**Kick-off memo: solar-powered fixed-wing survey drone**

University field clubs and small conservation trusts map wetland and farmland with short-lived battery drones. They spend half the day changing packs. They want a solar-powered fixed-wing drone that one person can carry in, throw into the air and leave working. Their workshops have hand tools and a bench, so they must be able to take it apart and mend it there. We expect to build 50 a year.

**Targets**
- Payload 0.25 kg: a mapping camera looking straight down, with its mount. Today's camera weighs 135 g and measures 48 x 38 x 32 mm, with a 24 mm lens.
- Take-off mass 3.5 kg at most.
- Span 3.5 m at most. Packed, no piece longer than 1.5 m.
- 8 hours aloft in clear summer sun, and 30 minutes home without sun.
- Launched by hand, so it must hold level flight at 10 m/s.
- Lands on short grass, with no runway and no ground equipment.
- Stands 4 g and 20 m/s.
- Propulsion rated at 350 W on 22.2 V. The crews already own the packs: 2,250 mAh, 105 x 44 x 35 mm, 350 g.
- Radio contact to 12 km.
- Dry weather. Surfaces reach 50 °C in the sun; assume they are built at 20 °C.
- Rigged and packed in the field with hand tools.

**Maker**

A small model-aircraft workshop will build it. It has no composite lay-up, and 50 aircraft a year don't justify hardened moulds.

Please come back with a layout, the load cases behind it, and an honest verdict on each target. If something falls short, say by how much.

---

## What sun and a hand throw ask of the wing

I size for 3.0 kg. At 10 m/s with a lift-to-drag ratio of 14 and half the power lost in the drive, flight takes 29.4 / 14 x 10 / 0.5 = 42 W. Electronics add about 7 W, so I plan on 50 W. These are estimates to be tested.

The load cases are:
- **Pull-up, 4 g:** 118 N of lift, of which each outer panel takes 31 N, 390 mm out from its joint.
- **Tail, 20 m/s:** 10 N square to each panel.
- **Wing drop on landing:** 18 N up and 9 N back under one wing.

## Choices that set the layout

| Question | Option | What it gives | Verdict |
|---|---|---|---|
| Solar cells | One row on a 3.5 m span | 28 cells, 78 W; lift coefficient 1.14 at 10 m/s | Too little sun, too near the stall |
| | Two rows on 3.0 m | 38 cells, 106 W; 0.71 | Chosen |
| Wing split | Two halves | 1.5 m each, plus a joiner | Over the packing limit |
| | Three panels | 1.28 m centre, 0.98 m outers with joiners | Chosen |
| Landing | Wheels | Legs about 130 mm long, to clear the 155 mm propeller radius | Heavy, catches grass |
| | Skids, folding propeller | No legs; the pod slides on its belly | Chosen |
| Tail | Flat tail on the boom | Lies about 30 mm up, within reach of grass | Loses |
| | V-tail, 37° up | Two panels, two servos, tips clear | Chosen |
| Wing skin | ASA sheet | Grows 3.6 mm over 1,276 mm at 30 K | Fights the carbon and the cells |
| | Birch plywood, 0.4 mm | About 0.2 mm | Chosen |

Two rows of 105 mm cells set the 226 mm chord. The front row starts about 14 mm behind the leading edge, past the tight nose, and no cell lies on a curve under R240. The centre panel carries 20 cells and each outer panel nine, because the aileron takes the rest of its rear row.

## Carrying 4 g across two joints

- **Spar:** carbon strips, 8 x 1 mm, lie 23.4 mm apart on a plywood web. The moment at the centre is 31 x 1.028 + 28 x 0.319 = 41 N m, so the stress is 41,000 / 23.4 / 8 = 220 MPa. That is low for pultruded carbon.
- **Wing joiner:** an aluminium tube, 14 x 1 mm, bent to the 5.2° dihedral. It sees 31 x 0.39 = 12.1 N m, or 12,100 / 124 = 98 MPa against a yield of 276. A wing drop meets the servo cover's skid 0.56 m out and bends the tube less: √(18² + 9²) x 0.56 = 11.3 N m.
- **Twist:** a 6 mm pin 68 mm behind the joiner holds the incidence. An M3 screw through the pin locks the panel.
- **Wing to pod:** the tail pushes down with 16 N, 870 mm behind the front wing screws. The rear screws are 172 mm behind those, so they see 81 N, or about 90 N with the pod's share. Two 2 mm aluminium ribs take this alone. The half lap for the rear web, 39 mm ahead of the screws, leaves 6 mm of each, which sees 45 x 39 / 12 = 146 MPa against a yield of 276. In 3 mm plywood it would see 98 MPa, more than I trust plywood with.
- **Boom:** 16 N x 600 mm / 210 mm³ = 46 MPa in the 22 x 0.6 mm carbon tube.
- **Tail joiner:** 10 N x 190 mm / 9.0 mm³ = 212 MPa in a 5 x 0.7 mm steel tube. Hardened to 34 HRC, it yields near 900.

## Turning the propeller and the surfaces

Hinge moments assume a coefficient of 0.3 at 20 m/s. The servos' figures are for mid-travel; nowhere in the travel are they more than 5% lower.

| Axis | Needs | Has |
|---|---|---|
| Propeller | 0.40 N m at 13.5 A | 0.48 N m at the controller's 16 A limit |
| Aileron, 20° and 12° | 0.16 N m | 0.55 x 14 / 12 = 0.64 N m |
| Ruddervator, 20° each way | 0.08 N m | 0.33 x 8 / 5.5 = 0.48 N m |

The outrunner drives the propeller directly, on its own two ball bearings. Each blade folds on an M3 bolt, and the controller reads the motor's position sensor to park the blades level, along the pod's flanks. The aileron servos lie in the wing just ahead of their horns. The tail servos sit in the pod, and their carbon pushrods run inside the boom, so little of the tail's linkage is open to grass.

## Pieces that 50 aircraft a year can bear

| Family | Material | Process | What it asks of the shape |
|---|---|---|---|
| Pod halves, hatch | ASA | Vacuum forming | 1.5° draft at the seam |
| Wing and stabiliser skins | Plywood, painted | Laser, steamed and bent | Single curvature |
| Webs, most ribs, frames, trays | Plywood | Laser | Half laps and tabs that locate each other |
| Leading edges | Spruce | Sawn from moulded strip | One constant section |
| Control-surface skins | ASA | Laser, bent hot | Gaps for growth |
| Joint ribs, saddles, servo frames | ASA | Filament printing | One flat face to print on |
| Nose skid; belly skid | PC; PETG | Laser and hot bend; printing | Both lap the pod's seam |
| Firewall, aileron horns and their ribs | Phenolic laminate | Routing | Flat plates |
| Tail horns; boom socket; wing joiner; middle ribs | Aluminium 6061-T6 | Milling; turning; tube bending; laser at a cutting shop | Bar, tube and sheet stock; the ribs' edges eased for the leads |
| Incidence pins | Aluminium 7075-T6 | Turning | Drawn bar |
| Tail joiner | Steel 42CrMo4 | Bent soft, then hardened | R14 bend |
| Tail cores | Rigid foam | Laser | Flat ladders |
| Pitot fairing | Resin, painted | Resin printing | Printed nose up |
| Power board | FR4 | Etched and fitted with parts | A flat board on standoffs |

ASA also lets the radios work from inside the pod. Cells, carbon stock, motor, propeller hub, servos, the other electronics and the camera are bought.

## Power, leads and a level camera

The 38 cells in series give 22 V at 4.8 A. The tracker accepts 9 to 30 V and can step up or down, so it charges the pack at any state of charge. The motor has its own 30 A fuse, and the servos have a separate 5.8 V supply, so a motor fault leaves the controls live. Keyed plugs join the leads at both panel joints and at the wing saddle. Slack there lets the wing lift before its plug is pulled.

The camera stands at x = 404 mm from the nose, close to the estimated centre of gravity at 408, so a heavier one barely changes the trim. Four silicone balls carry it. About 145 g on 1.6 N/mm bounces at 17 Hz.

## Building it, then reaching inside

1. Build each wing panel up from its lower skin, and close it with the upper skin.
2. Solder and test each row of cells on the bench, then bed it in silicone.
3. Slot frames and trays into a ladder, bond it into one pod half and close the other.
4. Fit electronics, camera and tail servos through the hatch and the saddle.
5. Bolt in the boom, thread the pushrods and slide on the tail.

In the field, four nylon screws hold the wing and one screw locks each outer panel. The battery comes out through the hatch.

## Verdict on each target

| Target | Verdict |
|---|---|
| 0.25 kg payload | Missed as drawn: a second set of balls, rated for at least 80 g each, isn't in the model yet and must be added before release. The full load puts about 62 g on each ball, or 72 g off centre; the soft ones are rated for 60. Today's camera puts on 36 g. |
| 3.5 kg | 3.0 kg by estimate; weigh the first aircraft |
| 3.5 m span; 1.5 m packed | Met: 3.0 m; 1.35 m for pod, boom and tail |
| 8 h in sun | To be tested: 106 W nominal against 50 W. Low sun, hot cells and the charger's losses come off the 106 W; work them out over the eight hours first. |
| 30 min without sun | To be tested: 80% of 50 Wh at 50 W gives 48 min |
| Level at 10 m/s | To be tested; needs a lift coefficient of 0.71 |
| Grass landing | To be tested. A blade folded underneath would hang about 7 mm below the nose skid and touch first. Cracked there, it could fly off beside the thrower at the next launch, so the blades park level, about 19 mm above the skid's underside. The model shows them about a quarter turn from there, as a hand may leave them with the power off. |
| 4 g and 20 m/s | To be tested at the middle ribs, which see 146 MPa against a yield of 276 |
| 350 W, 22.2 V, crews' packs | Met on power: the motor is rated for 350 W, and the controller passes 22.2 x 16 = 355 W. The pack fits, with 21 mm of travel. Solar charging needs packs with their own protection, balancer and thermistor; ask the crews whether theirs have them. |
| 12 km radio | To be tested; the radio is rated for 15 km |
| 50 °C surfaces | Met on the ailerons: 0.86 mm of growth and up to 0.48 mm of play make 1.34 mm, which would use up a 1.3 mm end gap, so the gap is 2 mm. To be tested on the pod, which grows 1.2 mm more than its trays. Charging stops when the pack passes 45 °C, so its temperature in the pod must be worked out, and the vents enlarged if it gets there. |
| Dry weather | Met; the vents are open to rain |
| Hand tools | Met for rigging; repairs to the bonded pod and panels to be tested |
| 50 a year | No hardened moulds; build hours to be tested |

Of four weak spots, only the middle ribs have their remedy in the model; the other three stay open:
- **Middle ribs:** the half laps for the webs weaken them, most of all at the rear web, where only 6 mm of rib is left above. Plywood ribs would need the glued webs and the skins to share the load there. A broken rib would drop the aircraft, so these two are aluminium and carry the 90 N alone, at the price of about 22 g.
- **Balance:** sliding the battery moves the centre of gravity only 21 x 0.35 / 3.0 = 2.5 mm, and the nose has no room for more. Add up the weighed pieces before the first flight; if the balance lies outside that range, a unit must move or ballast go in.
- **Pitot:** its fairing hangs under the left wing. The servo cover's skid holds it off a flat floor, but long grass or a hard drop may reach it. Ask the crews how long their grass gets; the skid, now 22 mm deep, must grow to suit.
- **Camera mount:** a payload near 0.25 kg needs stiffer balls, so the box needs a second set of four, of the same size and rated for at least 80 g each: the balls stand 13 mm to either side, so a weight 2 mm off centre puts 62 x 15 / 13 = 72 g on the nearer ones. Today's camera keeps the soft ones.

design.py (build123d, millimetres) builds the pieces and their assembly, and ends with product, the parts list, where each made piece names the folder of its shop programs. Its other words: bodies: what moves as one, the first standing still; joins: how the copies of a body hold; joints: a tree, each at 0 in the pose drawn; stops: copies that meet at the end of a range; loops: pins that close a linkage; cables: drawn only; order: each copy with the way it comes from, and how far; show: about six seconds of the product at work; yearly: how many are made in a year; spec: the ratings, loads, sizes and flows of such a product; drives: what moves each axis; tools: tool points with their payload; balances: it walks, flies, swims or balances. Part 1 of 4:

FILE: design.py
"""Solar-powered fixed-wing mapping drone. X runs aft from the spinner's tip, Y to the right wing, Z up."""
import functools
import math
from bisect import bisect
from itertools import accumulate

from build123d import *

RIGHT, LEFT = SIDES = (1, -1)
BOND = 0.1  # glue line
PLY, THIN_PLY = 1.5, 1  # birch aircraft plywood
SLOT_PLAY, LEAD_CHAMFER = 0.2, 0.4
SCREW_HOLE, SCREW_PILOT = 2.4, 1.7  # for 2.2 mm thread-forming screws

# Wing. Outlines are corners (x, z, radius), clockwise round the section.
CHORD, WING_X, WING_Z, INCIDENCE, DIHEDRAL = 226, 334, 90, 2, 5.2
SKIN = 0.4
CELL_BEND = 240  # the tightest curve that a cell is laid on
UPPER = ((0, 0), (0, 2.2, 3), (6.5, 9.4, 18), (54, 24.5, CELL_BEND), (115, 22, CELL_BEND), (146, 16.75, 330), (CHORD, 0.85))
LOWER = ((CHORD, 0), (165, 1.2, 500), (24, -5.5, 120), (0, -3.3, 3), (0, 0))
INSET = SKIN + BOND
JOINT_Y = 638
MIDDLE_RIB, MIDDLE_HOLES = 21, ((97, 11, 14), (135, 8, 8))  # x, z and size of the holes for the leads
MIDDLE_T = 2  # these two ribs are aluminium: they carry the pod and the tail
MIDDLE_INSIDE = MIDDLE_RIB - MIDDLE_T / 2
CENTRE_RIBS = tuple(sorted(side * (MIDDLE_RIB + 121 * k) for side in SIDES for k in range(5)))
OUTER_RIBS = tuple(133.5 + 121.5 * k for k in range(7))
OUTER_ROOT, OUTER_TIP, TIP_CAP = 2.6, OUTER_RIBS[-1] + PLY / 2, 2
END_RIB, RIB_END, RIB_RIM, WEB_FORK = 3, 215, 3.5, 6
SPAR_X, SPAR_Z, SPAR_WEB, CAP_W, CAP_T = 75, 9.8, 22.4, 8, 1
REAR_X, REAR_Z, REAR_WEB = 159.25, 7.4, 12.2
FRONT_WEB_X, MID_WEB_X, MID_WEB_GAP = 39, 121, 40  # thin webs that halve the skins' bays; the leads pass the second at the joints
SKIN_FROM, NOSE_BACK = 3, 6  # the skins lie in the rebates of a spruce leading edge
JOINER_D, JOINER_WALL, JOINER_LEG, JOINER_R = 14, 1, 115, 60
SLEEVE_D, SLEEVE_L, SLEEVE_IN, SLEEVE_OUT, SLEEVE_LEAD = 16, 120, 1, 4, 2  # the joiner's bend ends within the lead-in
PIN_X, PIN_Z, PIN_D, PIN_L, PIN_BOSS, PIN_CHAMFER = 143, 10, 6, 28, 16, 0.6
REAMED = 0.03  # play of the hinge bearings beside the horns, and of the incidence pins
LOCK_Y, LOCK_Z, LOCK_L, LOCK_HOLE, LOCK_RECESS = 9, 1.2, 14, 3.2, 6.4  # the lock screw crosses the incidence pin, and its head seats on its insert
PLUG_X, PLUG_W, PLUG_H, PLUG_L = 108, 22, 8, 12  # Multiplex 8-pin plug
FLANGE, FLANGE_AT, PLUG_FLOAT = 1.5, 4.9, 0.5  # an outer panel's plug floats by its flange and carries no load
SADDLE_PLUG_X, PLUG_BOSS = 96, 6.5
FRONT_SCREW, REAR_SCREW = (26, 12, 13), (198, 8, 5.8)  # x, y and the head's height
INSERT_SHOULDER = 3  # over the wing screws' inserts
LEAD_HOLE, FRONT_LEAD_X, REAR_LEAD_X, LEAD_IN = 3, 98, 136, 8

# Cells: 125 mm back-contact wafers, trimmed and laminated
CELL_W, CELL_L, CELL_T, CELL_CLIP, CELL_BED = 120, 105, 0.4, 11, 0.15
CELL_PITCH, CELL_GAP, ROWS_X = 121, 1, 118.5
CENTRE_CELLS = tuple(side * (MIDDLE_RIB + CELL_PITCH * (k + 0.5)) for side in SIDES for k in range(5))
OUTER_CELLS = tuple(13 + CELL_PITCH * (k + 0.5) for k in range(7))
TAB_W, TAB_L, TAB_T = 10, 78, 0.12

# Ailerons
HINGE_X, HINGE_Z, HINGE_D, HINGE_EYE = 167, 6.75, 6, 4.7
AILERON_NOSE, AILERON_CHORD, AILERON_DROOP, AILERON_SHROUD = 5.8, 59.3, 6.1, 3.2
AILERON_Y = (OUTER_RIBS[1] + OUTER_RIBS[-1]) / 2
END_GAP, EYE_PLAY = 2, 0.3  # a control surface is located at its hinge eyes and grows toward its ends in the sun
AILERON_SPAN = OUTER_RIBS[-1] - OUTER_RIBS[1] - PLY - 2 * END_GAP
AILERON_EYE_Y, EYE_SLOT = OUTER_RIBS[4] - AILERON_Y, 3.5
HORN_FROM, HORN_TO, HORN_ARM = 9, 21, 14
AILERON_RIB, HORN_HOLE = 42, 1.65
EDGE_W, EDGE_BEND = 4, 20  # the strip of skin that closes a control surface's trailing edge
TRAILING = 1.5 * SKIN + BOND / 2  # half the thickness of that edge
BAY_X, BAY_W, BAY_FROM, BAY_TO = 115, 46, -40, 10  # the servo's window in the lower skin
COVER_T, COVER_SCREWS = 1, tuple((x, y) for x in (-19.5, 19.5) for y in (-35.5, 5.5))
GUARD, GUARD_Y, GUARD_T = ((-21, 0), (8, -22), (21, -22), (21, 0)), -5.5, 3  # a skid on the cover keeps horn and pitot off the ground
BEARER_T, BEARER_H = 1.8, 11.5  # two beams of the servo's frame reach from the spar to the rear web
WING_SERVO, SERVO_AXIS, SERVO_FACE, SERVO_ARM, LUG_X = (30, 10, 30), (7, 6), -6, 12, 18.5
LINK_PIN, CLEVIS_L = 1.6, 16

# Pitot
PITOT_Y, PITOT_Z, PROBE_D, PROBE_TIP = -620, -11.7, 4, -50
PROBE_SHANK, PROBE_END, STATIC_X, SENSOR_X, SENSOR_L, SENSOR_SOCKET = 5, 8, -30, 38, 22, 8
BARB_D, BARB_L, BARB_Y, HOSE_D = 1.6, 6, 1.4, 2.5  # total pressure on the right, static on the left
FAIRING = ((-16, 3.3), (-7, 5.2), (3, 7), (22, 8.6), (45, 8.4), (80, 1.5))
PYLON_FROM, PYLON_TO, PYLON_W = 3, 60, 13.6  # joins the fairing to its foot
FOOT_X, FOOT_Y, FOOT_RIM, FOOT_T, FOOT_ARM = (16, 58), 11.5, 4, 2, 8  # the foot's screws, and the joint rib's arms that take them
FOOT_W, FOOT_SCREWS = 2 * (FOOT_Y + FOOT_RIM), tuple((x, side * FOOT_Y) for x in FOOT_X for side in SIDES)

# Pod: rows of x, belly, back, half width, and how full the section is
POD = ((26, 25, 46, 11, 2), (35, 20.2, 50.8, 15.3, 2), (50, 14.5, 56, 20.5, 2.1), (65, 10.5, 60.5, 23.5, 2.3),
       (85, 8.5, 65.5, 26, 2.6), (115, 8, 71, 28.5, 3), (150, 8, 76, 30, 3.3), (210, 8.5, 82.5, 30.5, 3.5),
       (270, 10, 87, 30.5, 3.5), (330, 11.5, 90, 30.5, 3.5), (410, 13.5, 93, 30, 3.5), (470, 16.5, 93, 28.5, 3.4),
       (525, 21.5, 90, 25, 3.2), (560, 28, 82, 21, 2.7), (590, 34, 73, 17, 2.2), (614, 36.8, 66.2, 14.7, 2),
       (626, 37.3, 65.7, 14.2, 2))
POD_FROM, POD_TO, POD_DRAFT = 35, 614, 1.5
WALL = 1.2
HATCH_X, HATCH_Z, HATCH_SLOPE, HATCH_L, HATCH_R, HATCH_GAP = 84, 55, 5.5, 238, 6, 0.6
SADDLE_GAP, SEAM = 0.3, 0.15  # SEAM: the glue line on a formed face
LEDGE_FROM, LEDGE_TO, LEDGE_Y, LEDGE_LAP, LEDGE_RISE = 55, 195, 23.3, 5, 4  # the hatch's rebate
THUMB_X, THUMB_HOLE, BUTTON_X, BUTTON_Y, BUTTON_LEAN, BUTTON_D = 232, 3.4, 226, -20, 35, 6  # on the hatch
FRAME, FRAME_RIM = 3, 6
FRAME_X = {"nose": 106, "battery": 235, "front saddle": 353, "servo": 443, "rear saddle": 536, "boom": 563}
TRAY_Z, TRAY_T, TRAY_W, TRAY_TAB = 22, 2, 40, 16
TRAY_NECK, TRAY_LIFT = 36, 2.4  # notches in the tray's edges; a frame is slid along the tray and lifted into its pair
TRAY_LAP = ((TRAY_Z, TRAY_NECK, TRAY_T), (TRAY_Z + TRAY_T + SLOT_PLAY, TRAY_W, TRAY_LIFT))  # the stepped slot in such a frame
CAGE_FLOOR, CAGE_RIM, NUT_PLAY, PEG_D, PEG_L, PEG_Y = 0.9, 5, 0.1, 3, 1.5, 6.5  # cages under the trays hold the nuts
M2_NUT, M3_NUT = (2, 4, 1.6), (3, 5.5, 2.4)  # ISO 4032: thread, across flats, height
STOP_Z, REAR_STOP_Z, MOTOR_WAY = 39, 48, (52, 40)  # the tops of the battery's stops, and the height and size of the front one's notch
THERMISTOR_WAY = (-17, 46, 9)  # y, z and size of the rear one's notch
AIR_HOLES, WIRE_Y, WIRE_Z = tuple((y, 16, 7) for y in (-10, 0, 10)), 24.5, 44  # through the frames
SERVO_TRAY_Z, SERVO_TRAY_W = 40, 26
BATTERY, BATTERY_X, STRAP_W = (105, 44, 35), 120, 20  # it slides 21 between its stops to set the balance
GRIP, GRIP_Y = (110, 6, 1), 14.5  # two rubber strips under it
BOARD, BOARD_X, BOARD_HOLES = (72, 44, 1.6), 315, tuple((x, y) for x in (-32, 32) for y in (-15, 15))
SOCKETS = {"battery": (-29, 0), "motor": (-18, -12), "solar": (-18, 12), "autopilot": (31, 0), "servos": (23, -0.5)}  # on the board
BOARD_CORNER, POLE_PITCH = 2, 5  # XT30 poles
PORTS_X, PORTS_Y = (-12, 0, 12), (-14, -7, 0, 7, 14)  # on the autopilot, in the hatch's opening
TERMINALS, TERMINAL_Z = {"output": (-10, RIGHT), "array": (11, RIGHT), "signals": (-10, LEFT)}, 5  # along the tracker's edges
LOW_POST, HIGH_POST = 6, 16
PAD, AUTOPILOT_X, RADIO_X, RADIO_Z, ESC_Z = (24, 18, 3), 259, 468, 56, 29
RECEIVER_X, GPS_X = 55, 92  # under the hatch
CAMERA, CAMERA_X, LENS_D, LENS_L, WINDOW_D, CAMERA_SCREW_X = (48, 38, 32), 404, 24, 13, 28, 18
FILTER_D, FILTER_THREAD, FILTER_RIM = 22.5, 2, 3  # the M22.5 x 0.5 filter thread
DAMPER, DAMPERS = 8, tuple((x, y) for x in (-29, 29) for y in (-13, 13))  # the camera bounces on them at 17 Hz, under a third of the propeller's cruise speed
DAMPER_BALL, DAMPER_WALL, DAMPER_NECK, DAMPER_BORE, DAMPER_LIP = (13, 7), 0.7, 6, 4, (7.5, 1.5)
POST_HOLES = {LOW_POST: 5, HIGH_POST: 6}  # depth of the M3 hole
LUG_W, FORK_T, SWITCH_X, SWITCH_DROP, SWITCH_HOLE = 14, 4, 234, 14, 6.3  # the solar switch, under the hatch
INLETS = ((44, 36, 11, 18), (76, 38, 30, 10))  # x, z, length, height, in the right flank: to the motor's base, and over its bell
OUTLET, VENT_R = (512, 60, 34, 11), 4  # in both flanks under the wing
SKID_FROM, SKID_JOINT, SKID_TO, SKID_W, SKID_T, SKID_GLUE = 66, 300, 470, 14, 1, 0.2  # the skids lap the belly's seam
KEEL = ((SKID_JOINT - BOND, 9.6), (199, 6.8, 3400), (105, 6.8, 1000), (79, 7.4, 140), (SKID_FROM, 9.1))  # the nose skid's underside
SOLE_Z, SOLE_SLOPE, SKID_RING = 9.3, 1, 42  # the main skid's flat sole, and its ring round the camera's opening

# Propeller, along the thrust line from the spinner's tip
THRUST_Z, DOWNTHRUST = 34, 2.5
SPINNER_D, SPINNER_TIP, SPINNER_L, SPINNER_FLOOR, SPINNER_SEAT = 30, 1.4, 29, 9, 26.4
SPINNER_NOSE_R, SPINNER_BELLY, SPINNER_HOLLOW, SPINNER_SLOT = 2.6, (14, 9.7), 12, 13.4
BACKPLATE_TO, BACKPLATE_HUB, BACKPLATE_BOSS, BACKPLATE_KEY = 33.5, 14, 20, 1.5
YOKE_X, YOKE_T, YOKE_W, YOKE_R, FORK_FLOOR = 21, 8, 13, 21, 4.25
COLLET_FROM, COLLET_THREAD, COLLET_TO, COLLET_D, SLIT = 9.8, 22, 45, 6, 0.8  # the thread runs 5 into the yoke
NOSE_TAP, NOSE_TAP_DEPTH, NOSE_HOLE = 2.5, 10, 2.7  # for the spinner's screw
CONE_FROM, CONE_TO, CONE_SMALL, CONE_LARGE = 29, 44, 7, 9
SHAFT_D, SHAFT_TIP, FIREWALL_X = 5, 31, 51
MOTOR_SCREWS = ((12.5, 0), (-12.5, 0), (0, 9.5), (0, -9.5))  # the 19 x 25 mm M3 motor face
MOTOR_VENT, MOTOR_VENT_R = 8.5, 11  # four, in line through the firewall and the motor's base
BLADE_ROOT, BLADE_PIN, FORK_PLAY, FORK_CORNER, BLADE_PIN_L = 8, 3, 0.2, 1.25, 18  # the standard 8 mm root with its 3 mm bolt
BLADE = ((4, 6, 5, 0, 0), (9, 8, 5, -10, 4.5), (16, 13, 4.2, -30, 8), (32, 21, 3, -30, 7.7), (60, 24, 2.2, -22, 6), (90, 21, 1.6, -16, 4),
         (115, 15, 1.2, -13, 1.7), (128, 9, 0.9, -12, 0.5), (134, 3, 0.7, -12, 0))  # distance from the blade's pin, chord, thickness, pitch angle, rise
HUB_TURN, FOLDS, FOLD_STOP = 7, (8.5, 6.5), 93.5  # how the yoke stands with the power off (the controller parks it at 90), how far each blade lies off the shaft, and how far it can

# Boom and tail
BOOM_Z, BOOM_FROM, BOOM_TAPER, BOOM_TO, BOOM_D, BOOM_END_D, BOOM_WALL = 51.5, 570, 631, 1288, 22, 18, 0.6
SOCKET_FROM, SOCKET_STEP, SOCKET_D, SOCKET_NECK, BOLT_X = 566, 606, 26, 24, 623
SOCKET_BORE, SOCKET_LIP, BOLT_HOLE = 22.1, 20, 3.1
SEAT_WALL, SEAT_FIN, SOCKET_KEY, SOCKET_KEY_L = 1.6, 4, 5, 2.5
GUIDES, GUIDE_TUBE, GUIDE_BORE, GUIDE_FROM, GUIDE_TO = (720, 870, 1020, 1170), 5, 4.6, 626, 1262
TAIL_X, VERTEX_Z, VEE, TAIL_ROOT, TAIL_TIP = 1204.5, 54, 37, 11, 415
TAIL_HINGE, TAIL_SWEEP, TAIL_HALF, TAIL_SHROUD = 92.5, 5.7, 4.5, 2.6
TAIL = ((TAIL_HINGE, -TAIL_HALF), (14.5, -TAIL_HALF, 130), (-8.4, 0, 2), (14.5, TAIL_HALF, 130), (TAIL_HINGE, TAIL_HALF))
TAIL_SKIN_FROM, TAIL_NOSE_BACK = 2, 5  # as on the wing
TAIL_SPAR_X, TAIL_SPAR_D, TAIL_PIN_X, TAIL_ROD_D, TAIL_EYE = 27, 6, 68, 3, 3.2
CORE_RIM, CORE_BAYS = 3.5, 4  # a foam ladder between spar and hinge
TAIL_RIBS = {"root": (TAIL_ROOT, 3), "middle": (213, PLY), "tip": (TAIL_TIP - PLY, PLY)}  # from, thickness
VEE_D, VEE_WALL, VEE_R, VEE_LEG = 5, 0.7, 14, 55  # a chrome-moly tube, bent annealed and then tempered; the bend ends short of the spars
MOUNT_FROM, MOUNT_TO, MOUNT_HALF = 7, 82, 4.2
RUDDER_NOSE, RUDDER_ROOT, RUDDER_TIP = 4.3, 15.7, 414
RUDDER_CORNERS = ((57, 29.5), (50.5, 410))  # the trailing edge's ends
TAIL_SERVO, TAIL_SERVO_X, TAIL_SERVO_Z, EAR_DROP, EAR_PITCH = (23, 10, 24), {RIGHT: 499, LEFT: 474}, 49, 6, 31
TAIL_AXIS, TAIL_ARM, ARM_TOP = 6, 5.5, 4.5
BALL_D, BALL_RISE, LINK_L, PUSHROD_D, PUSHROD_BORE = 4, 4.2, 13, 3, 2.1
LINK_GAP = 3  # bare thread for the jam nut, and to set the length
CRANK_Y, CRANK_ARM = -1.3, 8  # the ball, along the hinge and off it, as far as the boom's bore lets the pushrod go
CRANK_STEM, CRANK_W, CRANK_BOSS, CRANK_T, HORN_CHORD, HORN_PLUG = 10.5, 4.6, 2, 4, 14, 6
STUD_L, BALL_PLAY = 3, 0.03

MIN, MID, MAX = Align.MIN, Align.CENTER, Align.MAX
UP, DOWN = (MID, MID, MIN), (MID, MID, MAX)


# Outlines of straights and arcs

def tan(degrees):
    return math.tan(math.radians(degrees))


def side_plane(y=0):
    """The plane of a rib at y. A negative extrusion runs toward +Y."""
    return Plane.XZ.offset(-y)


@functools.cache
def legs(corners):
    """The straights and arcs of an outline, as (start, heading, length, curvature)."""
    points, found = [Vector(*c[:2]) for c in corners], []
    start = points[0]
    for a, b, c, (_, _, radius) in zip(points, points[1:], points[2:], corners[1:-1]):
        u, v = (b - a).normalized(), (c - b).normalized()
        turn, heading = math.atan2(u.cross(v).Z, u.dot(v)), math.atan2(u.Y, u.X)
        reach = radius * math.tan(abs(turn) / 2)
        found += [(start, heading, (b - u * reach - start).length, 0), (b - u * reach, heading, radius * abs(turn), math.copysign(1 / radius, turn))]
        start = b + v * reach
    last = points[-1] - start
    return (*found, (start, math.atan2(last.Y, last.X), last.length, 0))


def girth(corners):
    return sum(leg[2] for leg in legs(corners))


def spot(corners, s, out=0):
    """The point at the run s along an outline, out above its surface."""
    for start, heading, length, bend in legs(corners):
        if s <= length + 1e-9:
            break
        s -= length
    now = heading + bend * s
    step = Vector(math.sin(now) - math.sin(heading), math.cos(heading) - math.cos(now)) / bend if bend else Vector(math.cos(now), math.sin(now)) * s
    return start + step + Vector(-math.sin(now), math.cos(now)) * out


@functools.cache
def run_to(corners, x, low=0):
    """The run along a surface to the chord station x, from the run low on."""
    high, aft = girth(corners), corners[-1][0] > spot(corners, low).X
    for _ in range(50):
        middle = (low + high) / 2
        low, high = (middle, high) if (spot(corners, middle).X < x) == aft else (low, middle)
    return low


def level(corners, x, out=0):
    return spot(corners, run_to(corners, x), out).Y


def seat(corners, x, y=0):
    """A place on a wing surface: X aft along it, Z upward."""
    here = spot(corners, run_to(corners, x))
    normal = spot(corners, run_to(corners, x), 1 if corners is UPPER else -1) - here
    return Location(Plane((here.X, y, here.Y), x_dir=(normal.Y, 0, -normal.X), z_dir=(normal.X, 0, normal.Y)))


def trace(corners, out, s0=0, s1=math.inf):
    """The edges of an outline between two runs."""
    ends, edges = [0, *accumulate(leg[2] for leg in legs(corners))], []
    for leg, a, b in zip(legs(corners), ends, ends[1:]):
        a, b = max(a, s0), min(b, s1)
        if b - a > 1e-6:
            p, q, r = (spot(corners, s, out) for s in (a, (a + b) / 2, b))
            edges.append(Edge.make_three_point_arc(p, q, r) if leg[3] else Edge.make_line(p, r))
    return edges


def facing_up(edges):
    face = Face(Wire(edges))
    return face if face.normal_at().Z > 0 else -face


def band(corners, low, high, s0=0, s1=math.inf):
    """The section of a sheet that follows an outline."""
    a, b = trace(corners, low, s0, s1), trace(corners, high, s0, s1)
    return facing_up([*a, Edge.make_line(a[-1] @ 1, b[-1] @ 1), *b, Edge.make_line(b[0] @ 0, a[0] @ 0)])


def filled(corners, inset, to):
    """What a skin that wraps round its nose encloses, as far aft as to."""
    edges = trace(corners, -inset, corners[0][0] - to - 1, girth(corners) - (corners[0][0] - to - 1))
    with BuildSketch() as section:
        add(facing_up([*edges, Edge.make_line(edges[-1] @ 1, edges[0] @ 0)]))
        with Locations((to, 0)):
            Rectangle(CHORD, CHORD, align=(MAX, MID), mode=Mode.INTERSECT)
    return section.sketch


def airfoil(inset=0, front=-1, rear=CHORD):
    """The wing's section between two chord stations."""
    top, bottom = (trace(side, -inset, *sorted(run_to(side, x) for x in (front - 5, rear + 1))) for side in (UPPER, LOWER))
    ends = [Edge.make_line(a[-1] @ 1, b[0] @ 0) for a, b in ((top, bottom), (bottom, top)) if (a[-1] @ 1 - b[0] @ 0).length > 1e-4]
    with BuildSketch() as section:
        add(facing_up([*top, *bottom, *ends]))
        with Locations((front, 0)):
            Rectangle(rear - front, CHORD, align=(MIN, MID), mode=Mode.INTERSECT)
    return section.sketch


def above_wing(gap):
    """All that lies above the wing's lower surface."""
    edges = trace(LOWER, gap)
    nose, tail = edges[-1] @ 1, edges[0] @ 0
    corners = [nose, Vector(nose.X, 30), Vector(CHORD + 10, 30), Vector(CHORD + 10, tail.Y), tail]
    return facing_up([*edges, *(Edge.make_line(a, b) for a, b in zip(corners, corners[1:]))])


def hairpin(radius, chord, closed):
    """A control surface's outline: a nose round the hinge, two flats that close in at closed, and two lands for the edge strip."""
    wedge = math.asin(radius / math.hypot(closed, TRAILING)) - math.atan2(TRAILING, closed)
    corner = radius * (1 + math.sin(wedge)) / math.cos(wedge)
    return ((chord, -TRAILING), (closed, -TRAILING, EDGE_BEND), (-radius, -corner, radius), (-radius, corner, radius), (closed, TRAILING, EDGE_BEND), (chord, TRAILING))


AILERON = hairpin(AILERON_NOSE, AILERON_CHORD, AILERON_CHORD - EDGE_W - 1)
RUDDER = hairpin(RUDDER_NOSE, RUDDER_CORNERS[0][0], RUDDER_CORNERS[1][0] - EDGE_W - 1)


# The pod's skin

def between(rows, x):
    """A table's values at x, on curves through its rows that never overshoot them."""
    rates = [[(v - u) / (b[0] - a[0]) for u, v in zip(a[1:], b[1:])] for a, b in zip(rows, rows[1:])]
    slopes = [rates[0], *([2 * p * q / (p + q) if p * q > 0 else 0 for p, q in zip(a, b)] for a, b in zip(rates, rates[1:])), rates[-1]]
    k = min(max(bisect([row[0] for row in rows], x) - 1, 0), len(rows) - 2)
    h = rows[k + 1][0] - rows[k][0]
    t = (x - rows[k][0]) / h
    return [(1 + 2 * t) * (1 - t) ** 2 * a + t * (1 - t) ** 2 * h * p + t * t * (3 - 2 * t) * b + t * t * (t - 1) * h * q
            for a, b, p, q in zip(rows[k][1:], rows[k + 1][1:], slopes[k], slopes[k + 1])]


def pod_row(x, inset=0):
    """Belly, back, half width and fullness at x, inset square to the skin."""
    here, on = between(POD, x), between(POD, x + 0.1)
    return [v + way * inset * math.hypot(1, (w - v) / 0.1) for v, w, way in zip(here, on, (1, -1, -1, 0))]


def pod_arch(x, inset, side):
    """One half of the section at x, from belly to back, with draft at the seam."""
    belly, back, half, full = pod_row(x, inset)
    lean, turns = tan(POD_DRAFT) * half, [k * math.pi / 400 for k in range(401)]
    rise = [math.sin(t) ** (2 / full) if 0 < k < 400 else 0 for k, t in enumerate(turns)]
    fine = [Vector(x, side * half * r, (belly + back) / 2 - ((back - belly) / 2 - lean * r) * math.copysign(abs(math.cos(t)) ** (2 / full), math.cos(t))) for t, r in zip(turns, rise)]
    run = [0, *accumulate((b - a).length for a, b in zip(fine, fine[1:]))]
    stops = [(bisect(run, s := run[-1] * k / 12) - 1, s) for k in range(1, 12)]
    points = [fine[0], *(fine[i] + (fine[i + 1] - fine[i]) * ((s - run[i]) / (run[i + 1] - run[i])) for i, s in stops), fine[-1]]
    ways = [Vector(0, way * side * half, lean).normalized() * (run[-1] / 12) for way in (1, -1)]
    return Edge.make_spline(points, ways, parameters=list(range(13)), scale=False)


POD_STATIONS = range(POD[0][0], POD[-1][0] + 1, 15)


@functools.cache
def pod(inset=0):
    return Solid.make_loft([Wire([pod_arch(x, inset, side) for side in SIDES]) for x in POD_STATIONS])


def pod_section(x, inset):
    """The section at x as a sketch in y and z."""
    return facing_up([Plane.YZ.offset(x).location.inverse() * pod_arch(x, inset, side) for side in SIDES])


def hatch_opening(gap=0):
    """The side view of the hatch, in its own frame."""
    with BuildSketch() as opening:
        with Locations((HATCH_L / 2, -gap / 4)):
            RectangleRounded(HATCH_L + 2 * gap, 50, HATCH_R, align=(MID, MIN))
    return opening.sketch


def pierce(solid, start, way):
    """Where a line from start meets a solid's skin."""
    return min((p for p, _ in solid.find_intersection_points(Axis(start, way)) if (p - Vector(start)).dot(Vector(way)) > 0), key=lambda p: (p - Vector(start)).length)


# Frames

WING = Pos(WING_X, 0, WING_Z) * Rot(0, INCIDENCE, 0)
JOINT = {side: WING * Pos(0, side * JOINT_Y, 0) for side in SIDES}
TILT = {side: Pos(0, 0, SPAR_Z) * Rot(side * DIHEDRAL, 0, 0) * Pos(0, 0, -SPAR_Z) for side in SIDES}
OUTER = {side: JOINT[side] * TILT[side] for side in SIDES}
HINGE = {side: OUTER[side] * Pos(HINGE_X, side * AILERON_Y, HINGE_Z) * Rot(0, AILERON_DROOP, 0) for side in SIDES}
BAY = {side: OUTER[side] * seat(LOWER, BAY_X, side * AILERON_Y) for side in SIDES}
HATCH = Pos(HATCH_X, 0, HATCH_Z) * Rot(0, -HATCH_SLOPE, 0)
SOLE = Pos(SKID_JOINT, 0, SOLE_Z) * Rot(0, -SOLE_SLOPE, 0)
THRUST = Pos(0, 0, THRUST_Z) * Rot(0, -DOWNTHRUST, 0)
HUB = THRUST * Rot(HUB_TURN, 0, 0)
PANEL = {side: Pos(TAIL_X, 0, VERTEX_Z) * Rot(90 - side * (90 - VEE), 0, 0) for side in SIDES}
TAIL_AXLE = Pos(TAIL_HINGE, 0, 0) * Rot(0, 0, TAIL_SWEEP)
ALONG_X, ALONG_Y = Rot(0, 90, 0), Rot(-90, 0, 0)  # turn a piece's Z that way


@functools.cache
def hatch_skin(inset=0):
    return HATCH.inverse() * pod(inset)


def hatch_top(x, inset=0):
    return pierce(hatch_skin(inset), (x, 0.01, 0), (0, 0, 1)).Z


def button_place():
    """Where the arming button passes through the hatch, Z outward."""
    return Pos(pierce(hatch_skin(WALL), (BUTTON_X, BUTTON_Y, 0), (0, 0, 1))) * Rot(BUTTON_LEAN, 0, 0)


def lead_holes(cells):
    """Where the string's wires leave the end cells of a row."""
    return min(cells) - CELL_W / 2 + LEAD_IN, max(cells) + CELL_W / 2 - LEAD_IN


# Wing skins

def skin_section(corners):
    return band(corners, -SKIN, 0, *sorted(run_to(corners, x) for x in (SKIN_FROM, CHORD + 1)))


def make_centre_upper_skin():
    with BuildPart() as skin:
        extrude(side_plane() * skin_section(UPPER), JOINT_Y, both=True)
        with Locations(*(seat(UPPER, x, side * y) for x in (FRONT_LEAD_X, REAR_LEAD_X) for y in lead_holes(CENTRE_CELLS[:5]) for side in SIDES)):
            Cylinder(LEAD_HOLE / 2, 4, mode=Mode.SUBTRACT)
        with Locations(*(seat(UPPER, x, side * y) for x, y, _ in (FRONT_SCREW, REAR_SCREW) for side in SIDES)):
            Cylinder(5.2, 4, mode=Mode.SUBTRACT)  # wing screws' heads
    return skin.part


def make_centre_lower_skin():
    with BuildPart() as skin:
        extrude(side_plane() * skin_section(LOWER), JOINT_Y, both=True)
        screws = [(x, side * y) for x, y, _ in (FRONT_SCREW, REAR_SCREW) for side in SIDES]
        with Locations(*(seat(LOWER, x, y) for x, y in (*screws, (SENSOR_X + SENSOR_SOCKET, PITOT_Y)))):
            Cylinder(2.4, 4, mode=Mode.SUBTRACT)
        with Locations(*(seat(LOWER, PIN_X, side * (JOINT_Y - LOCK_Y)) for side in SIDES)):
            Cylinder(LOCK_RECESS / 2, 4, mode=Mode.SUBTRACT)
        with Locations(*(seat(LOWER, x, PITOT_Y + y) for x, y in FOOT_SCREWS)):
            Cylinder(SCREW_HOLE / 2, 4, mode=Mode.SUBTRACT)
        with Locations(seat(LOWER, SADDLE_PLUG_X)):
            Box(PLUG_H + 2 * BOND, PLUG_W + 2 * BOND, 4, mode=Mode.SUBTRACT)
    return skin.part


def outer_skin(corners, bay=0):
    """A skin of the right outer panel. bay: the way in which the pushrod lies from its servo."""
    with BuildPart() as skin:
        extrude(side_plane(OUTER_ROOT) * skin_section(corners), OUTER_TIP - OUTER_ROOT, dir=(0, 1, 0))
        with Locations(seat(corners, HINGE_X - AILERON_SHROUD, OUTER_RIBS[1] + PLY / 2)):
            Box(CHORD, OUTER_TIP, 30, align=(MIN, MIN, MID), mode=Mode.SUBTRACT)  # the aileron's place
        if bay:
            with BuildSketch(seat(LOWER, BAY_X, AILERON_Y + bay * (BAY_FROM + BAY_TO) / 2)):
                RectangleRounded(BAY_W, BAY_TO - BAY_FROM, 3)
            extrude(amount=2, both=True, mode=Mode.SUBTRACT)
        else:
            rows = ((FRONT_LEAD_X, OUTER_CELLS), (REAR_LEAD_X, OUTER_CELLS[:2]))
            with Locations(*(seat(UPPER, x, y) for x, cells in rows for y in lead_holes(cells))):
                Cylinder(LEAD_HOLE / 2, 4, mode=Mode.SUBTRACT)
    return skin.part


def mirrored(piece, plane=Plane.XZ):
    with BuildPart() as other:
        mirror(piece, plane)
    return other.part


def make_right_upper_skin():
    return outer_skin(UPPER)


def make_left_upper_skin():
    return mirrored(outer_skin(UPPER))


def make_right_lower_skin():
    return outer_skin(LOWER, RIGHT)


def make_left_lower_skin():
    return mirrored(outer_skin(LOWER, LEFT))


# Wing structure, all of it

def rib_window(front, rear, corner=2.5):
    with BuildSketch() as window:
        add(airfoil(INSET + RIB_RIM + corner, front + corner, rear - corner))
        offset(amount=corner)
    return window.sketch


def thin_web(x):
    """The middle and the height of a thin web that stands between the skins at x."""
    top, bottom = (level(side, x, -INSET) for side in (UPPER, LOWER))
    return round((top + bottom) / 2, 1), round(top - bottom - 0.1, 1)


def rib(rear, eye=False, solid=False, thick=PLY):
    with BuildPart() as part:
        with BuildSketch(side_plane()):
            add(airfoil(INSET, NOSE_BACK + BOND, rear))
            if solid:
                for x, z, d in MIDDLE_HOLES:
                    with Locations((x, z)):
                        Circle(d / 2, mode=Mode.SUBTRACT)
            else:
                for ends in ((17, FRONT_WEB_X - 4), (FRONT_WEB_X + 4, SPAR_X - 8), (SPAR_X + 8, MID_WEB_X - 4), (MID_WEB_X + 4, REAR_X - 9)):
                    add(rib_window(*ends), mode=Mode.SUBTRACT)
            if eye:
                with Locations(((REAR_X + HINGE_X) / 2, HINGE_Z)):
                    Rectangle(HINGE_X - REAR_X, 2 * HINGE_EYE)
                with Locations((HINGE_X, HINGE_Z)):
                    Circle(HINGE_EYE)
            if not solid:
                with Locations((HINGE_X, HINGE_Z)):
                    Circle((HINGE_D + BOND) / 2, mode=Mode.SUBTRACT)
            with Locations(*((SPAR_X, SPAR_Z + way * (SPAR_WEB / 2 + 2)) for way in SIDES)):
                Rectangle(CAP_W + SLOT_PLAY, 4, mode=Mode.SUBTRACT)  # spar caps
            with Locations((SPAR_X, SPAR_Z), (REAR_X, REAR_Z)):
                Rectangle(PLY + SLOT_PLAY, 20, align=(MID, MAX), mode=Mode.SUBTRACT)  # half laps for the webs
            with Locations(*((x, thin_web(x)[0]) for x in (FRONT_WEB_X, MID_WEB_X))):
                Rectangle(THIN_PLY + SLOT_PLAY, 20, align=(MID, MAX), mode=Mode.SUBTRACT)
        extrude(amount=thick / 2, both=True)
    return part.part


def make_wing_rib():
    return rib(RIB_END)


def make_middle_rib():
    """Aluminium, without windows or hinge hole: it carries the pod from the wing screws to the spar."""
    return rib(RIB_END, solid=True, thick=MIDDLE_T)


def make_short_rib():
    return rib(REAR_X + PLY / 2)


def make_hinge_rib():
    return rib(REAR_X + PLY / 2, eye=True)


def web(start, end, height, ribs, sleeves=(), thick=PLY, servo=None, arch=False):
    """A shear web with half laps for the ribs, slots for the sleeves, an arch over the servo, and lightening holes in all full bays between these ribs but the servo's."""
    bays = [(a + b) / 2 for a, b in zip(ribs, ribs[1:]) if b - a > 100]
    with BuildPart() as part:
        with BuildSketch(Plane.YZ):
            with Locations((start, 0)):
                Rectangle(end - start, height, align=(MIN, MID))
            for y in ribs:
                with Locations((y, 0)):
                    Rectangle((MIDDLE_T if abs(y) == MIDDLE_RIB else PLY) + SLOT_PLAY, height, align=(MID, MIN), mode=Mode.SUBTRACT)
            for y in sleeves:
                with Locations((y, 0)):
                    Rectangle(SLEEVE_L + SLOT_PLAY, SLEEVE_D + BOND, mode=Mode.SUBTRACT)
            if arch:
                with Locations((servo, -height / 2)):
                    RectangleRounded(2 * (6 - BAY_FROM), 2 * (WING_SERVO[1] + 2), 3, mode=Mode.SUBTRACT)
            with Locations(*((y + k * 36, 0) for y in bays if y != servo for k in (-1, 0, 1))):
                SlotOverall(22, round(height * 0.45), mode=Mode.SUBTRACT)
        extrude(amount=thick / 2, both=True)
    return part.part


CENTRE_INSIDE, OUTER_INSIDE = JOINT_Y - END_RIB, OUTER_ROOT + END_RIB
CENTRE_SLEEVE, OUTER_SLEEVE = JOINT_Y - SLEEVE_IN - SLEEVE_L / 2, SLEEVE_OUT + SLEEVE_L / 2


def make_centre_spar_web():
    return web(-CENTRE_INSIDE, CENTRE_INSIDE, SPAR_WEB, CENTRE_RIBS, (-CENTRE_SLEEVE, CENTRE_SLEEVE))


def make_centre_rear_web():
    return web(-CENTRE_INSIDE, CENTRE_INSIDE, REAR_WEB, CENTRE_RIBS)


def make_outer_spar_web():
    return web(OUTER_INSIDE, OUTER_TIP, SPAR_WEB, OUTER_RIBS, (OUTER_SLEEVE,), servo=AILERON_Y)


def make_outer_rear_web():
    return web(OUTER_INSIDE, OUTER_TIP, REAR_WEB, OUTER_RIBS, servo=AILERON_Y)


def make_centre_front_web():
    return web(MIDDLE_INSIDE, CENTRE_INSIDE, thin_web(FRONT_WEB_X)[1], CENTRE_RIBS[5:], thick=THIN_PLY)


def make_centre_mid_web():
    return web(MIDDLE_INSIDE, JOINT_Y - MID_WEB_GAP, thin_web(MID_WEB_X)[1], CENTRE_RIBS[5:], thick=THIN_PLY)


def make_outer_front_web():
    return web(OUTER_INSIDE, OUTER_TIP, thin_web(FRONT_WEB_X)[1], OUTER_RIBS, thick=THIN_PLY)


def make_outer_mid_web():
    return web(MID_WEB_GAP, OUTER_TIP, thin_web(MID_WEB_X)[1], OUTER_RIBS, thick=THIN_PLY, servo=AILERON_Y, arch=True)


def strip(length, width=CAP_W, thick=CAP_T):
    with BuildPart() as part:
        Box(width, length, thick)
    return part.part


def tube(d, bore, length):
    """Round stock along Z, centred."""
    with BuildPart() as part:
        Cylinder(d / 2, length)
        if bore:
            Hole(bore / 2)
    return part.part


def make_centre_spar_cap():
    return strip(2 * CENTRE_INSIDE)


def make_outer_spar_cap():
    return strip(OUTER_TIP - OUTER_INSIDE)


def nose_rod(outside, tongue, length):
    """A moulded leading edge, with a tongue between the skins."""
    with BuildPart() as part:
        with BuildSketch(side_plane()):
            add([outside, tongue])
        extrude(amount=length / 2, both=True)
    return part.part


def wing_nose(length):
    return nose_rod(airfoil(rear=SKIN_FROM - BOND), airfoil(INSET, rear=NOSE_BACK), length)


def make_centre_nose_rod():
    return wing_nose(2 * JOINT_Y)


def make_outer_nose_rod():
    return wing_nose(OUTER_TIP - OUTER_ROOT)


def make_joiner_sleeve():
    with BuildPart() as sleeve:
        add(tube(SLEEVE_D, JOINER_D + 0.1, SLEEVE_L))
        with Locations(*(Rot(turn, 0, 0) * Pos(0, 0, SLEEVE_L / 2) for turn in (0, 180))):
            Cone(JOINER_D / 2 + 0.05, JOINER_D / 2 + LEAD_CHAMFER, SLEEVE_LEAD, align=DOWN, mode=Mode.SUBTRACT)
    return sleeve.part


def bent_bar(d, bore, leg, angles, radius):
    """A bar in the YZ plane with one bend over the origin; angles: how its two legs rise."""
    ends = [(way * leg * math.cos(math.radians(a)), leg * math.sin(math.radians(a))) for way, a in zip((-1, 1), angles)]
    with BuildPart() as bar:
        with BuildLine(Plane.YZ) as path:
            FilletPolyline(ends[0], (0, 0), ends[1], radius=radius)
        with BuildSketch(Plane((0, *ends[0]), z_dir=(0, -ends[0][0], -ends[0][1]))):
            Circle(d / 2)
            if bore:
                Circle(bore / 2, mode=Mode.SUBTRACT)
        sweep(path=path.wire())
        chamfer([end.outer_wire().edge() for end in bar.faces().filter_by(GeomType.PLANE)], LEAD_CHAMFER)
    return bar.part


def make_wing_joiner():
    return bent_bar(JOINER_D, JOINER_D - 2 * JOINER_WALL, JOINER_LEG, (0, DIHEDRAL), JOINER_R)


def turned(outline):
    """A round piece about X from its half section (x, r)."""
    with BuildPart() as part:
        with BuildSketch():
            Polygon(*outline, align=None)
        revolve(axis=Axis.X)
    return part.part


def make_incidence_pin():
    with BuildPart() as pin:
        Cylinder(PIN_D / 2, PIN_L)
        chamfer(pin.edges().filter_by(GeomType.CIRCLE), PIN_CHAMFER)
        with Locations(Pos(0, 0, LOCK_Y) * ALONG_Y):
            Cylinder(LOCK_HOLE / 2, 2 * PIN_D, mode=Mode.SUBTRACT)  # for the lock screw
    return pin.part


def make_right_joint_rib():
    with BuildPart() as part:
        extrude(side_plane() * airfoil(INSET, NOSE_BACK + BOND, RIB_END), END_RIB)
        extrude(side_plane() * airfoil(INSET, PIN_X - 5.5, PIN_X + 5.5), PIN_BOSS)
        extrude(side_plane() * airfoil(INSET, PLUG_X - PLUG_W / 2 - 4, PIN_X), PLUG_BOSS)
        extrude(side_plane() * rib_window(17, SPAR_X - 13), END_RIB, mode=Mode.SUBTRACT)
        with BuildSketch(side_plane()):
            with Locations((SPAR_X, SPAR_Z)):
                Circle(SLEEVE_D / 2 + BOND)
            with Locations((PLUG_X, PIN_Z)):
                Rectangle(PLUG_W + 2 * BOND, PLUG_H + 2 * BOND)
        extrude(amount=PLUG_BOSS, mode=Mode.SUBTRACT)
        with Locations(Pos(PIN_X, 0, PIN_Z) * ALONG_Y):
            CounterSinkHole((PIN_D + REAMED) / 2, PIN_D / 2 + 0.7, PIN_BOSS, 90)
        with Locations((PIN_X, -LOCK_Y, LOCK_Z)):
            Cylinder(LOCK_RECESS / 2, PIN_Z, align=DOWN, mode=Mode.SUBTRACT)
            Cylinder(2, 4, align=UP, mode=Mode.SUBTRACT)  # M3 insert
            Cylinder(LOCK_HOLE / 2, 2 * PIN_Z, align=UP, mode=Mode.SUBTRACT)  # holds the screw on both sides of the pin
    return part.part


def make_left_joint_rib():
    """Two arms reach over the pitot fairing and take its screws."""
    middle = JOINT_Y + PITOT_Y
    with BuildPart() as part:
        mirror(make_right_joint_rib(), Plane.XZ)
        for x in FOOT_X:
            with BuildSketch(side_plane()):
                add(airfoil(INSET, x - FOOT_ARM / 2, x + FOOT_ARM / 2))
                with Locations((x, level(LOWER, x, -INSET))):
                    Rectangle(FOOT_ARM, 2 * FOOT_ARM, mode=Mode.INTERSECT)
            extrude(amount=-middle - FOOT_W / 2)
        with Locations(*(seat(LOWER, x, middle + y) for x, y in FOOT_SCREWS)):
            Cylinder(SCREW_PILOT / 2, FOOT_ARM + 2, align=UP, mode=Mode.SUBTRACT)
    return part.part


PLUG_WINDOW = (PLUG_W + 2 * PLUG_FLOAT, PLUG_H + 2 * PLUG_FLOAT)
RETAINER = (PLUG_W + 10, PLUG_H + 9)


def make_right_root_rib():
    """The wedge that sets the dihedral, with a spigot for the skins. The incidence pin is bonded in while the panels are mated and locked."""
    with BuildPart() as part:
        extrude(TILT[RIGHT] * (side_plane(PLUG_BOSS + 2) * airfoil(INSET, PLUG_X - RETAINER[0] / 2, PLUG_X + RETAINER[0] / 2)), PLUG_BOSS + 2 - OUTER_ROOT)
        split(bisect_by=side_plane(PLUG_BOSS), keep=Keep.TOP)
        extrude(TILT[RIGHT] * (side_plane(OUTER_ROOT) * airfoil(rear=CHORD - 2)), 6)
        extrude(TILT[RIGHT] * (side_plane(OUTER_INSIDE) * airfoil(INSET, NOSE_BACK + BOND, RIB_END)), END_RIB + 1)
        extrude(TILT[RIGHT] * (side_plane(PIN_BOSS) * airfoil(INSET, PIN_X - 5.5, PIN_X + 5.5)), PIN_BOSS - OUTER_ROOT)
        with Locations(*(TILT[RIGHT] * Pos(SPAR_X + side * (CAP_W + PLY + SLOT_PLAY) / 4, OUTER_INSIDE, SPAR_Z) for side in SIDES)):
            Box((CAP_W - PLY - SLOT_PLAY) / 2, WEB_FORK, SPAR_WEB - 2 * BOND, align=(MID, MIN, MID))  # laps the spar web
        split(bisect_by=side_plane(), keep=Keep.BOTTOM)
        extrude(side_plane() * rib_window(17, SPAR_X - 13), -PIN_BOSS, mode=Mode.SUBTRACT)
        with Locations(TILT[RIGHT] * Pos(SPAR_X, SLEEVE_OUT, SPAR_Z) * ALONG_Y):
            Cylinder(JOINER_D / 2 + 0.3, 20, mode=Mode.SUBTRACT)
            Cylinder(SLEEVE_D / 2 + BOND, 10, align=UP, mode=Mode.SUBTRACT)
        with BuildSketch(side_plane()):
            with Locations((PLUG_X, PIN_Z)):
                Rectangle(*PLUG_WINDOW)
            with Locations((PIN_X, PIN_Z)):
                Circle(PIN_D / 2 + BOND)
        extrude(amount=-2 * PIN_BOSS, mode=Mode.SUBTRACT)
        with Locations((PLUG_X, FLANGE_AT - 0.1, PIN_Z)):
            Box(PLUG_WINDOW[0] + 2 * FLANGE, PIN_BOSS, PLUG_WINDOW[1] + 2 * FLANGE, align=(MID, MIN, MID), mode=Mode.SUBTRACT)  # the plug's flange
    return part.part


def make_plug_retainer():
    with BuildPart() as frame:
        with BuildSketch():
            RectangleRounded(*RETAINER, 1)
            Rectangle(*PLUG_WINDOW, mode=Mode.SUBTRACT)
        extrude(amount=PLY)
    return frame.part


def make_socket_seat():
    """A collar between the middle ribs for the saddle's socket, with a bridge that stops its back."""
    with BuildPart() as block:
        with Locations((0, 0, INSET)):
            Box(PLUG_H + 8, 2 * (MIDDLE_INSIDE - BOND), PLUG_BOSS - INSET, align=UP)
            Box(PLUG_H + 8, 6, PLUG_L + 2.5 - INSET, align=UP)
        Box(PLUG_H + 2 * BOND, PLUG_W + 2 * BOND, PLUG_L, align=UP, mode=Mode.SUBTRACT)
    return block.part


def make_left_root_rib():
    return mirrored(make_right_root_rib())


def make_tip_cap():
    with BuildPart() as cap:
        with BuildSketch(side_plane()):
            add(airfoil())
            with Locations((HINGE_X, HINGE_Z)):
                Circle((HINGE_D + BOND) / 2, mode=Mode.SUBTRACT)
        extrude(amount=TIP_CAP / 2, both=True)
    return cap.part


def hardpoint(screw, front, rear):
    """A block between the middle ribs that takes two countersunk M4 wing screws."""
    x, y, head = screw
    with BuildPart() as block:
        extrude(side_plane() * airfoil(SKIN, x - front, x + rear), MIDDLE_INSIDE - BOND, both=True)
        with Locations(*((x, side * y, head) for side in SIDES)):
            CounterSinkHole(2.2, 4.5, 30, 90)
    return block.part


def make_front_hardpoint():
    return hardpoint(FRONT_SCREW, 7, 7)


def make_rear_hardpoint():
    return hardpoint(REAR_SCREW, 14, 10)


# Solar array

def cell_run(row):
    """The runs along the upper skin between which a cell of the front (-1) or rear (1) row lies."""
    return sorted(run_to(UPPER, ROWS_X) + row * s for s in (CELL_GAP / 2, CELL_GAP / 2 + CELL_L))


def cell(row):
    front, rear = (spot(UPPER, s).X for s in cell_run(row))
    with BuildPart() as part:
        extrude(side_plane() * band(UPPER, CELL_BED, CELL_BED + CELL_T, *cell_run(row)), CELL_W / 2, both=True)
        with BuildSketch() as plan:
            with Locations(((front + rear) / 2, 0)):
                Rectangle(rear - front + 2, CELL_W + 2)
            chamfer(plan.vertices(), CELL_CLIP + 2)
        extrude(amount=30, mode=Mode.INTERSECT)
    return part.part


def cell_tab(row):
    middle = sum(cell_run(row)) / 2
    with BuildPart() as part:
        extrude(side_plane() * band(UPPER, CELL_BED - TAB_T, CELL_BED, middle - TAB_L / 2, middle + TAB_L / 2), TAB_W / 2, both=True)
    return part.part


def make_front_cell():
    return cell(-1)


def make_rear_cell():
    return cell(1)


def make_front_tab():
    return cell_tab(-1)


def make_rear_tab():
    return cell_tab(1)

def make_wing_socket():
    """Its mouth is at z = 0."""
    with BuildPart() as socket:
        Box(PLUG_W, PLUG_H, PLUG_L, align=DOWN)
        Box(PLUG_W - 3, PLUG_H - 3, PLUG_L / 2, align=DOWN, mode=Mode.SUBTRACT)
        with Locations((PLUG_W / 4, PLUG_H / 2 - 1.5, 0)):
            Box(2, 2, PLUG_L / 2, align=DOWN)  # key
    return socket.part


def make_wing_plug():
    with BuildPart() as plug:
        Box(PLUG_W - 3.1, PLUG_H - 3.1, PLUG_L / 2 - 0.2, align=DOWN)
        with Locations((PLUG_W / 4, PLUG_H / 2 - 1.5, 0)):
            Box(2.2, 2.2, PLUG_L, align=DOWN, mode=Mode.SUBTRACT)
        chamfer(plug.edges().group_by(Axis.Z)[0], PLUG_FLOAT + 0.3)  # finds the socket
        Box(PLUG_W, PLUG_H, PLUG_H, align=UP)
        with Locations((0, 0, FLANGE_AT)):
            Box(PLUG_W + 2 * FLANGE, PLUG_H + 2 * FLANGE, FLANGE, align=UP)
    return plug.part


def make_bypass_diode():
    with BuildPart() as diode:
        Box(6.5, 2.3, 9, align=UP)
    return diode.part


# Ailerons

def make_aileron_skin():
    with BuildPart() as skin:
        extrude(side_plane() * band(AILERON, -SKIN, 0), AILERON_SPAN / 2, both=True)
        with Locations(*((1.5, side * AILERON_EYE_Y, 0) for side in SIDES)):
            Box(20, EYE_SLOT, 20, align=(MAX, MID, MID), mode=Mode.SUBTRACT)
        with Locations(((HORN_FROM + HORN_TO) / 2, 0, 0)):
            Box(HORN_TO - HORN_FROM + 2 * SLOT_PLAY, PLY + SLOT_PLAY, 20, mode=Mode.SUBTRACT)
    return skin.part


def surface_rib(corners, length, bore):
    with BuildPart() as part:
        with BuildSketch(side_plane()):
            add(filled(corners, INSET, length))
            Circle(bore / 2, mode=Mode.SUBTRACT)
        extrude(amount=PLY / 2, both=True)
    return part.part


def make_aileron_rib():
    return surface_rib(AILERON, AILERON_RIB, HINGE_D + 0.2)


def make_horn_rib():
    """The bearing that takes the pushrod's force."""
    return surface_rib(AILERON, AILERON_RIB, HINGE_D + REAMED)


def make_aileron_edge():
    return strip(AILERON_SPAN, EDGE_W, SKIN)


def make_aileron_horn():
    """Its tang shows in the upper skin."""
    wedge = (AILERON_NOSE - TRAILING) / AILERON[1][0]
    with BuildPart() as horn:
        with BuildSketch(side_plane()):
            Polygon((HORN_FROM, AILERON_NOSE - HORN_FROM * wedge), (HORN_FROM, -AILERON_NOSE - 1), (-1.5, -HORN_ARM + 1.6), (0.6, -HORN_ARM - 2.1),
                    (HORN_TO, -AILERON_NOSE - 2), (HORN_TO, AILERON_NOSE - HORN_TO * wedge), align=None)
            with Locations((0, -HORN_ARM)):
                Circle(2.6)
                Circle(HORN_HOLE / 2, mode=Mode.SUBTRACT)
        extrude(amount=PLY / 2, both=True)
    return horn.part


def make_hinge_tube():
    return tube(HINGE_D, 5, OUTER_TIP + TIP_CAP - OUTER_RIBS[1] + PLY / 2)


def make_servo_frame():
    """Its bearers take the skid's load to two end walls, which are bonded to the spar and the rear web."""
    length, thick, tall = WING_SERVO
    middle, inside, wing = (BAY_FROM + BAY_TO) / 2, BAY_TO - BAY_FROM - 3, seat(LOWER, BAY_X).inverse()
    front, rear = SPAR_X + PLY / 2 + BOND, REAR_X - PLY / 2 - BOND
    bearers = [middle + side * (inside + BEARER_T) / 2 for side in SIDES]
    with BuildPart() as frame:
        with BuildSketch(Plane.XY.offset(INSET)):
            with Locations(*((0, y) for y in bearers)):
                Rectangle(CHORD, BEARER_T)
            with Locations(*((x - BAY_X, middle) for x in (front, rear))):
                Rectangle(2 * BEARER_T, inside + 2 * BEARER_T)
        extrude(amount=BEARER_H)
        with Locations(wing * Pos(front, 0, 0)):
            Box(rear - front, CHORD, CHORD, align=(MIN, MID, MID), mode=Mode.INTERSECT)
        with Locations(wing * Pos(SPAR_X, 0, SPAR_Z - SPAR_WEB / 2 + BOND)):
            Box(CAP_W + SLOT_PLAY, CHORD, BEARER_H, align=DOWN, mode=Mode.SUBTRACT)  # the lower spar cap
        with BuildSketch(Plane.XY.offset(INSET)):
            with Locations((0, middle)):
                RectangleRounded(BAY_W + 6, BAY_TO - BAY_FROM + 6, 5)
        extrude(amount=1.2)
        with Locations((0, middle, INSET)):
            Box(length + 3.2, inside, 7, align=UP)
        with Locations(*((side * LUG_X, SERVO_FACE - tall / 2, INSET) for side in SIDES)):
            Box(9, 10, thick, align=UP)
        with Locations(*((x, y, INSET) for x, y in COVER_SCREWS)):
            Cylinder(3.2, 7, align=UP)
            Cylinder(SCREW_PILOT / 2, 8, align=UP, mode=Mode.SUBTRACT)
        with Locations((0, SERVO_FACE - tall - 0.2, 0)):
            Box(length + 0.4, tall + 12, 20, align=(MID, MIN, MIN), mode=Mode.SUBTRACT)
        with Locations(*((side * LUG_X, SERVO_FACE - tall / 2, INSET) for side in SIDES)):
            Box(6.8, 7, 3.5, align=UP, mode=Mode.SUBTRACT)  # seats for the lugs
            Cylinder(SCREW_PILOT / 2, 12, align=UP, mode=Mode.SUBTRACT)
    return frame.part


def make_servo_cover():
    """Its skid meets the ground before the horn and the pitot when the wing drops."""
    with BuildPart() as cover:
        with BuildSketch(Plane.XY.offset(INSET)):
            with Locations((0, (BAY_FROM + BAY_TO) / 2)):
                RectangleRounded(BAY_W - 0.6, BAY_TO - BAY_FROM - 0.6, 3)
            with Locations(*COVER_SCREWS):
                Circle(SCREW_HOLE / 2, mode=Mode.SUBTRACT)
            with Locations((SERVO_AXIS[0], 0)):
                RectangleRounded(18, 3, 1, mode=Mode.SUBTRACT)
        extrude(amount=-COVER_T)
        with BuildSketch(side_plane(GUARD_Y)) as guard:
            Polygon(*GUARD, align=None)
            fillet(guard.vertices().group_by(Axis.Y)[0], 5)
        extrude(amount=GUARD_T / 2, both=True)
    return cover.part


def make_wing_servo():
    """The output axis is Z; flat lugs stand off both ends."""
    length, thick, tall = WING_SERVO
    with BuildPart() as case:
        with Locations((-SERVO_AXIS[0], 0, 0)):
            Box(length, thick, tall, align=DOWN)
        fillet(case.edges().filter_by(Axis.Z), 1)
        with BuildSketch(side_plane(SERVO_AXIS[1] - INSET - 3.5)):
            with Locations((-SERVO_AXIS[0], -tall / 2)):
                SlotOverall(2 * LUG_X + 6, 6)
                with GridLocations(2 * LUG_X, 0, 2, 1):
                    Circle(1.2, mode=Mode.SUBTRACT)
        extrude(amount=-1.5)
        Hole(2.53, 6)
    return case.part


def make_wing_servo_arm():
    with BuildPart() as arm:
        with Locations((0, 0, -5.95)):
            Cylinder(2.5, 6.2, align=UP)
        with Locations((0, 0, 0.05)):
            Cylinder(3.5, -SERVO_FACE, align=UP)
        with BuildSketch(Plane.XY.offset(-SERVO_FACE)):
            Circle(3.5)
            with Locations((0, SERVO_ARM)):
                Circle(2.2)
            Polygon((3.4, 0), (2.2, SERVO_ARM), (-2.2, SERVO_ARM), (-3.4, 0), align=None)
            with Locations((0, SERVO_ARM)):
                Circle((LINK_PIN + REAMED) / 2, mode=Mode.SUBTRACT)
        extrude(amount=PLY / 2, both=True)
    return arm.part


def make_clevis():
    """The pin's axis is Z, the M2 socket points to +X."""
    with BuildPart() as clevis:
        with BuildSketch():
            with Locations((4.5, 0)):
                SlotOverall(12.6, 3.6)
        extrude(amount=2.4, both=True)
        with Locations(Pos(CLEVIS_L, 0, 0) * ALONG_X):
            Cylinder(1.7, 7, align=DOWN)
            Hole(1, 6.5)
        Box(17, 6, PLY + 0.2, mode=Mode.SUBTRACT)
        Cylinder(LINK_PIN / 2, 6, mode=Mode.SUBTRACT)
    return clevis.part


# Pitot

def make_pitot_fairing():
    """Its foot is screwed through the skin to the joint rib."""
    front, rear = FOOT_X[0] - FOOT_RIM, FOOT_X[1] + FOOT_RIM
    with BuildPart() as fairing:
        with BuildSketch(Plane.XY.offset(PITOT_Z)):
            with Locations(((front + rear) / 2, 0)):
                RectangleRounded(rear - front, FOOT_W, FOOT_RIM)
        extrude(amount=-PITOT_Z)
        extrude(side_plane() * above_wing(FOOT_T), FOOT_W, both=True, mode=Mode.INTERSECT)
        with BuildSketch(Plane.XY.offset(PITOT_Z)):
            with Locations(((PYLON_FROM + PYLON_TO) / 2, 0)):
                SlotOverall(PYLON_TO - PYLON_FROM, PYLON_W)
        extrude(amount=-PITOT_Z)
        with BuildSketch(Plane.XY.offset(PITOT_Z)):
            with BuildLine():
                Spline(*FAIRING)
                Polyline(FAIRING[-1], (FAIRING[-1][0], 0), (FAIRING[0][0], 0), FAIRING[0])
            make_face()
        revolve(axis=Axis((0, 0, PITOT_Z), (1, 0, 0)))
        extrude(side_plane() * above_wing(0), FOOT_W, both=True, mode=Mode.SUBTRACT)
        with Locations(*(seat(LOWER, x, y) for x, y in FOOT_SCREWS)):
            Cylinder(SCREW_HOLE / 2, 3 * FOOT_T, mode=Mode.SUBTRACT)
        with Locations((PROBE_END, 0, PITOT_Z - 3.5)):
            Box(SENSOR_X + SENSOR_L / 2 + 1 - PROBE_END, 10.4, 20, align=(MIN, MID, MIN), mode=Mode.SUBTRACT)  # for the hoses and the sensor
        with Locations(Pos(PROBE_END, 0, PITOT_Z) * ALONG_X):
            Cylinder(PROBE_SHANK / 2 + 0.05, 40, align=DOWN, mode=Mode.SUBTRACT)
    return fairing.part
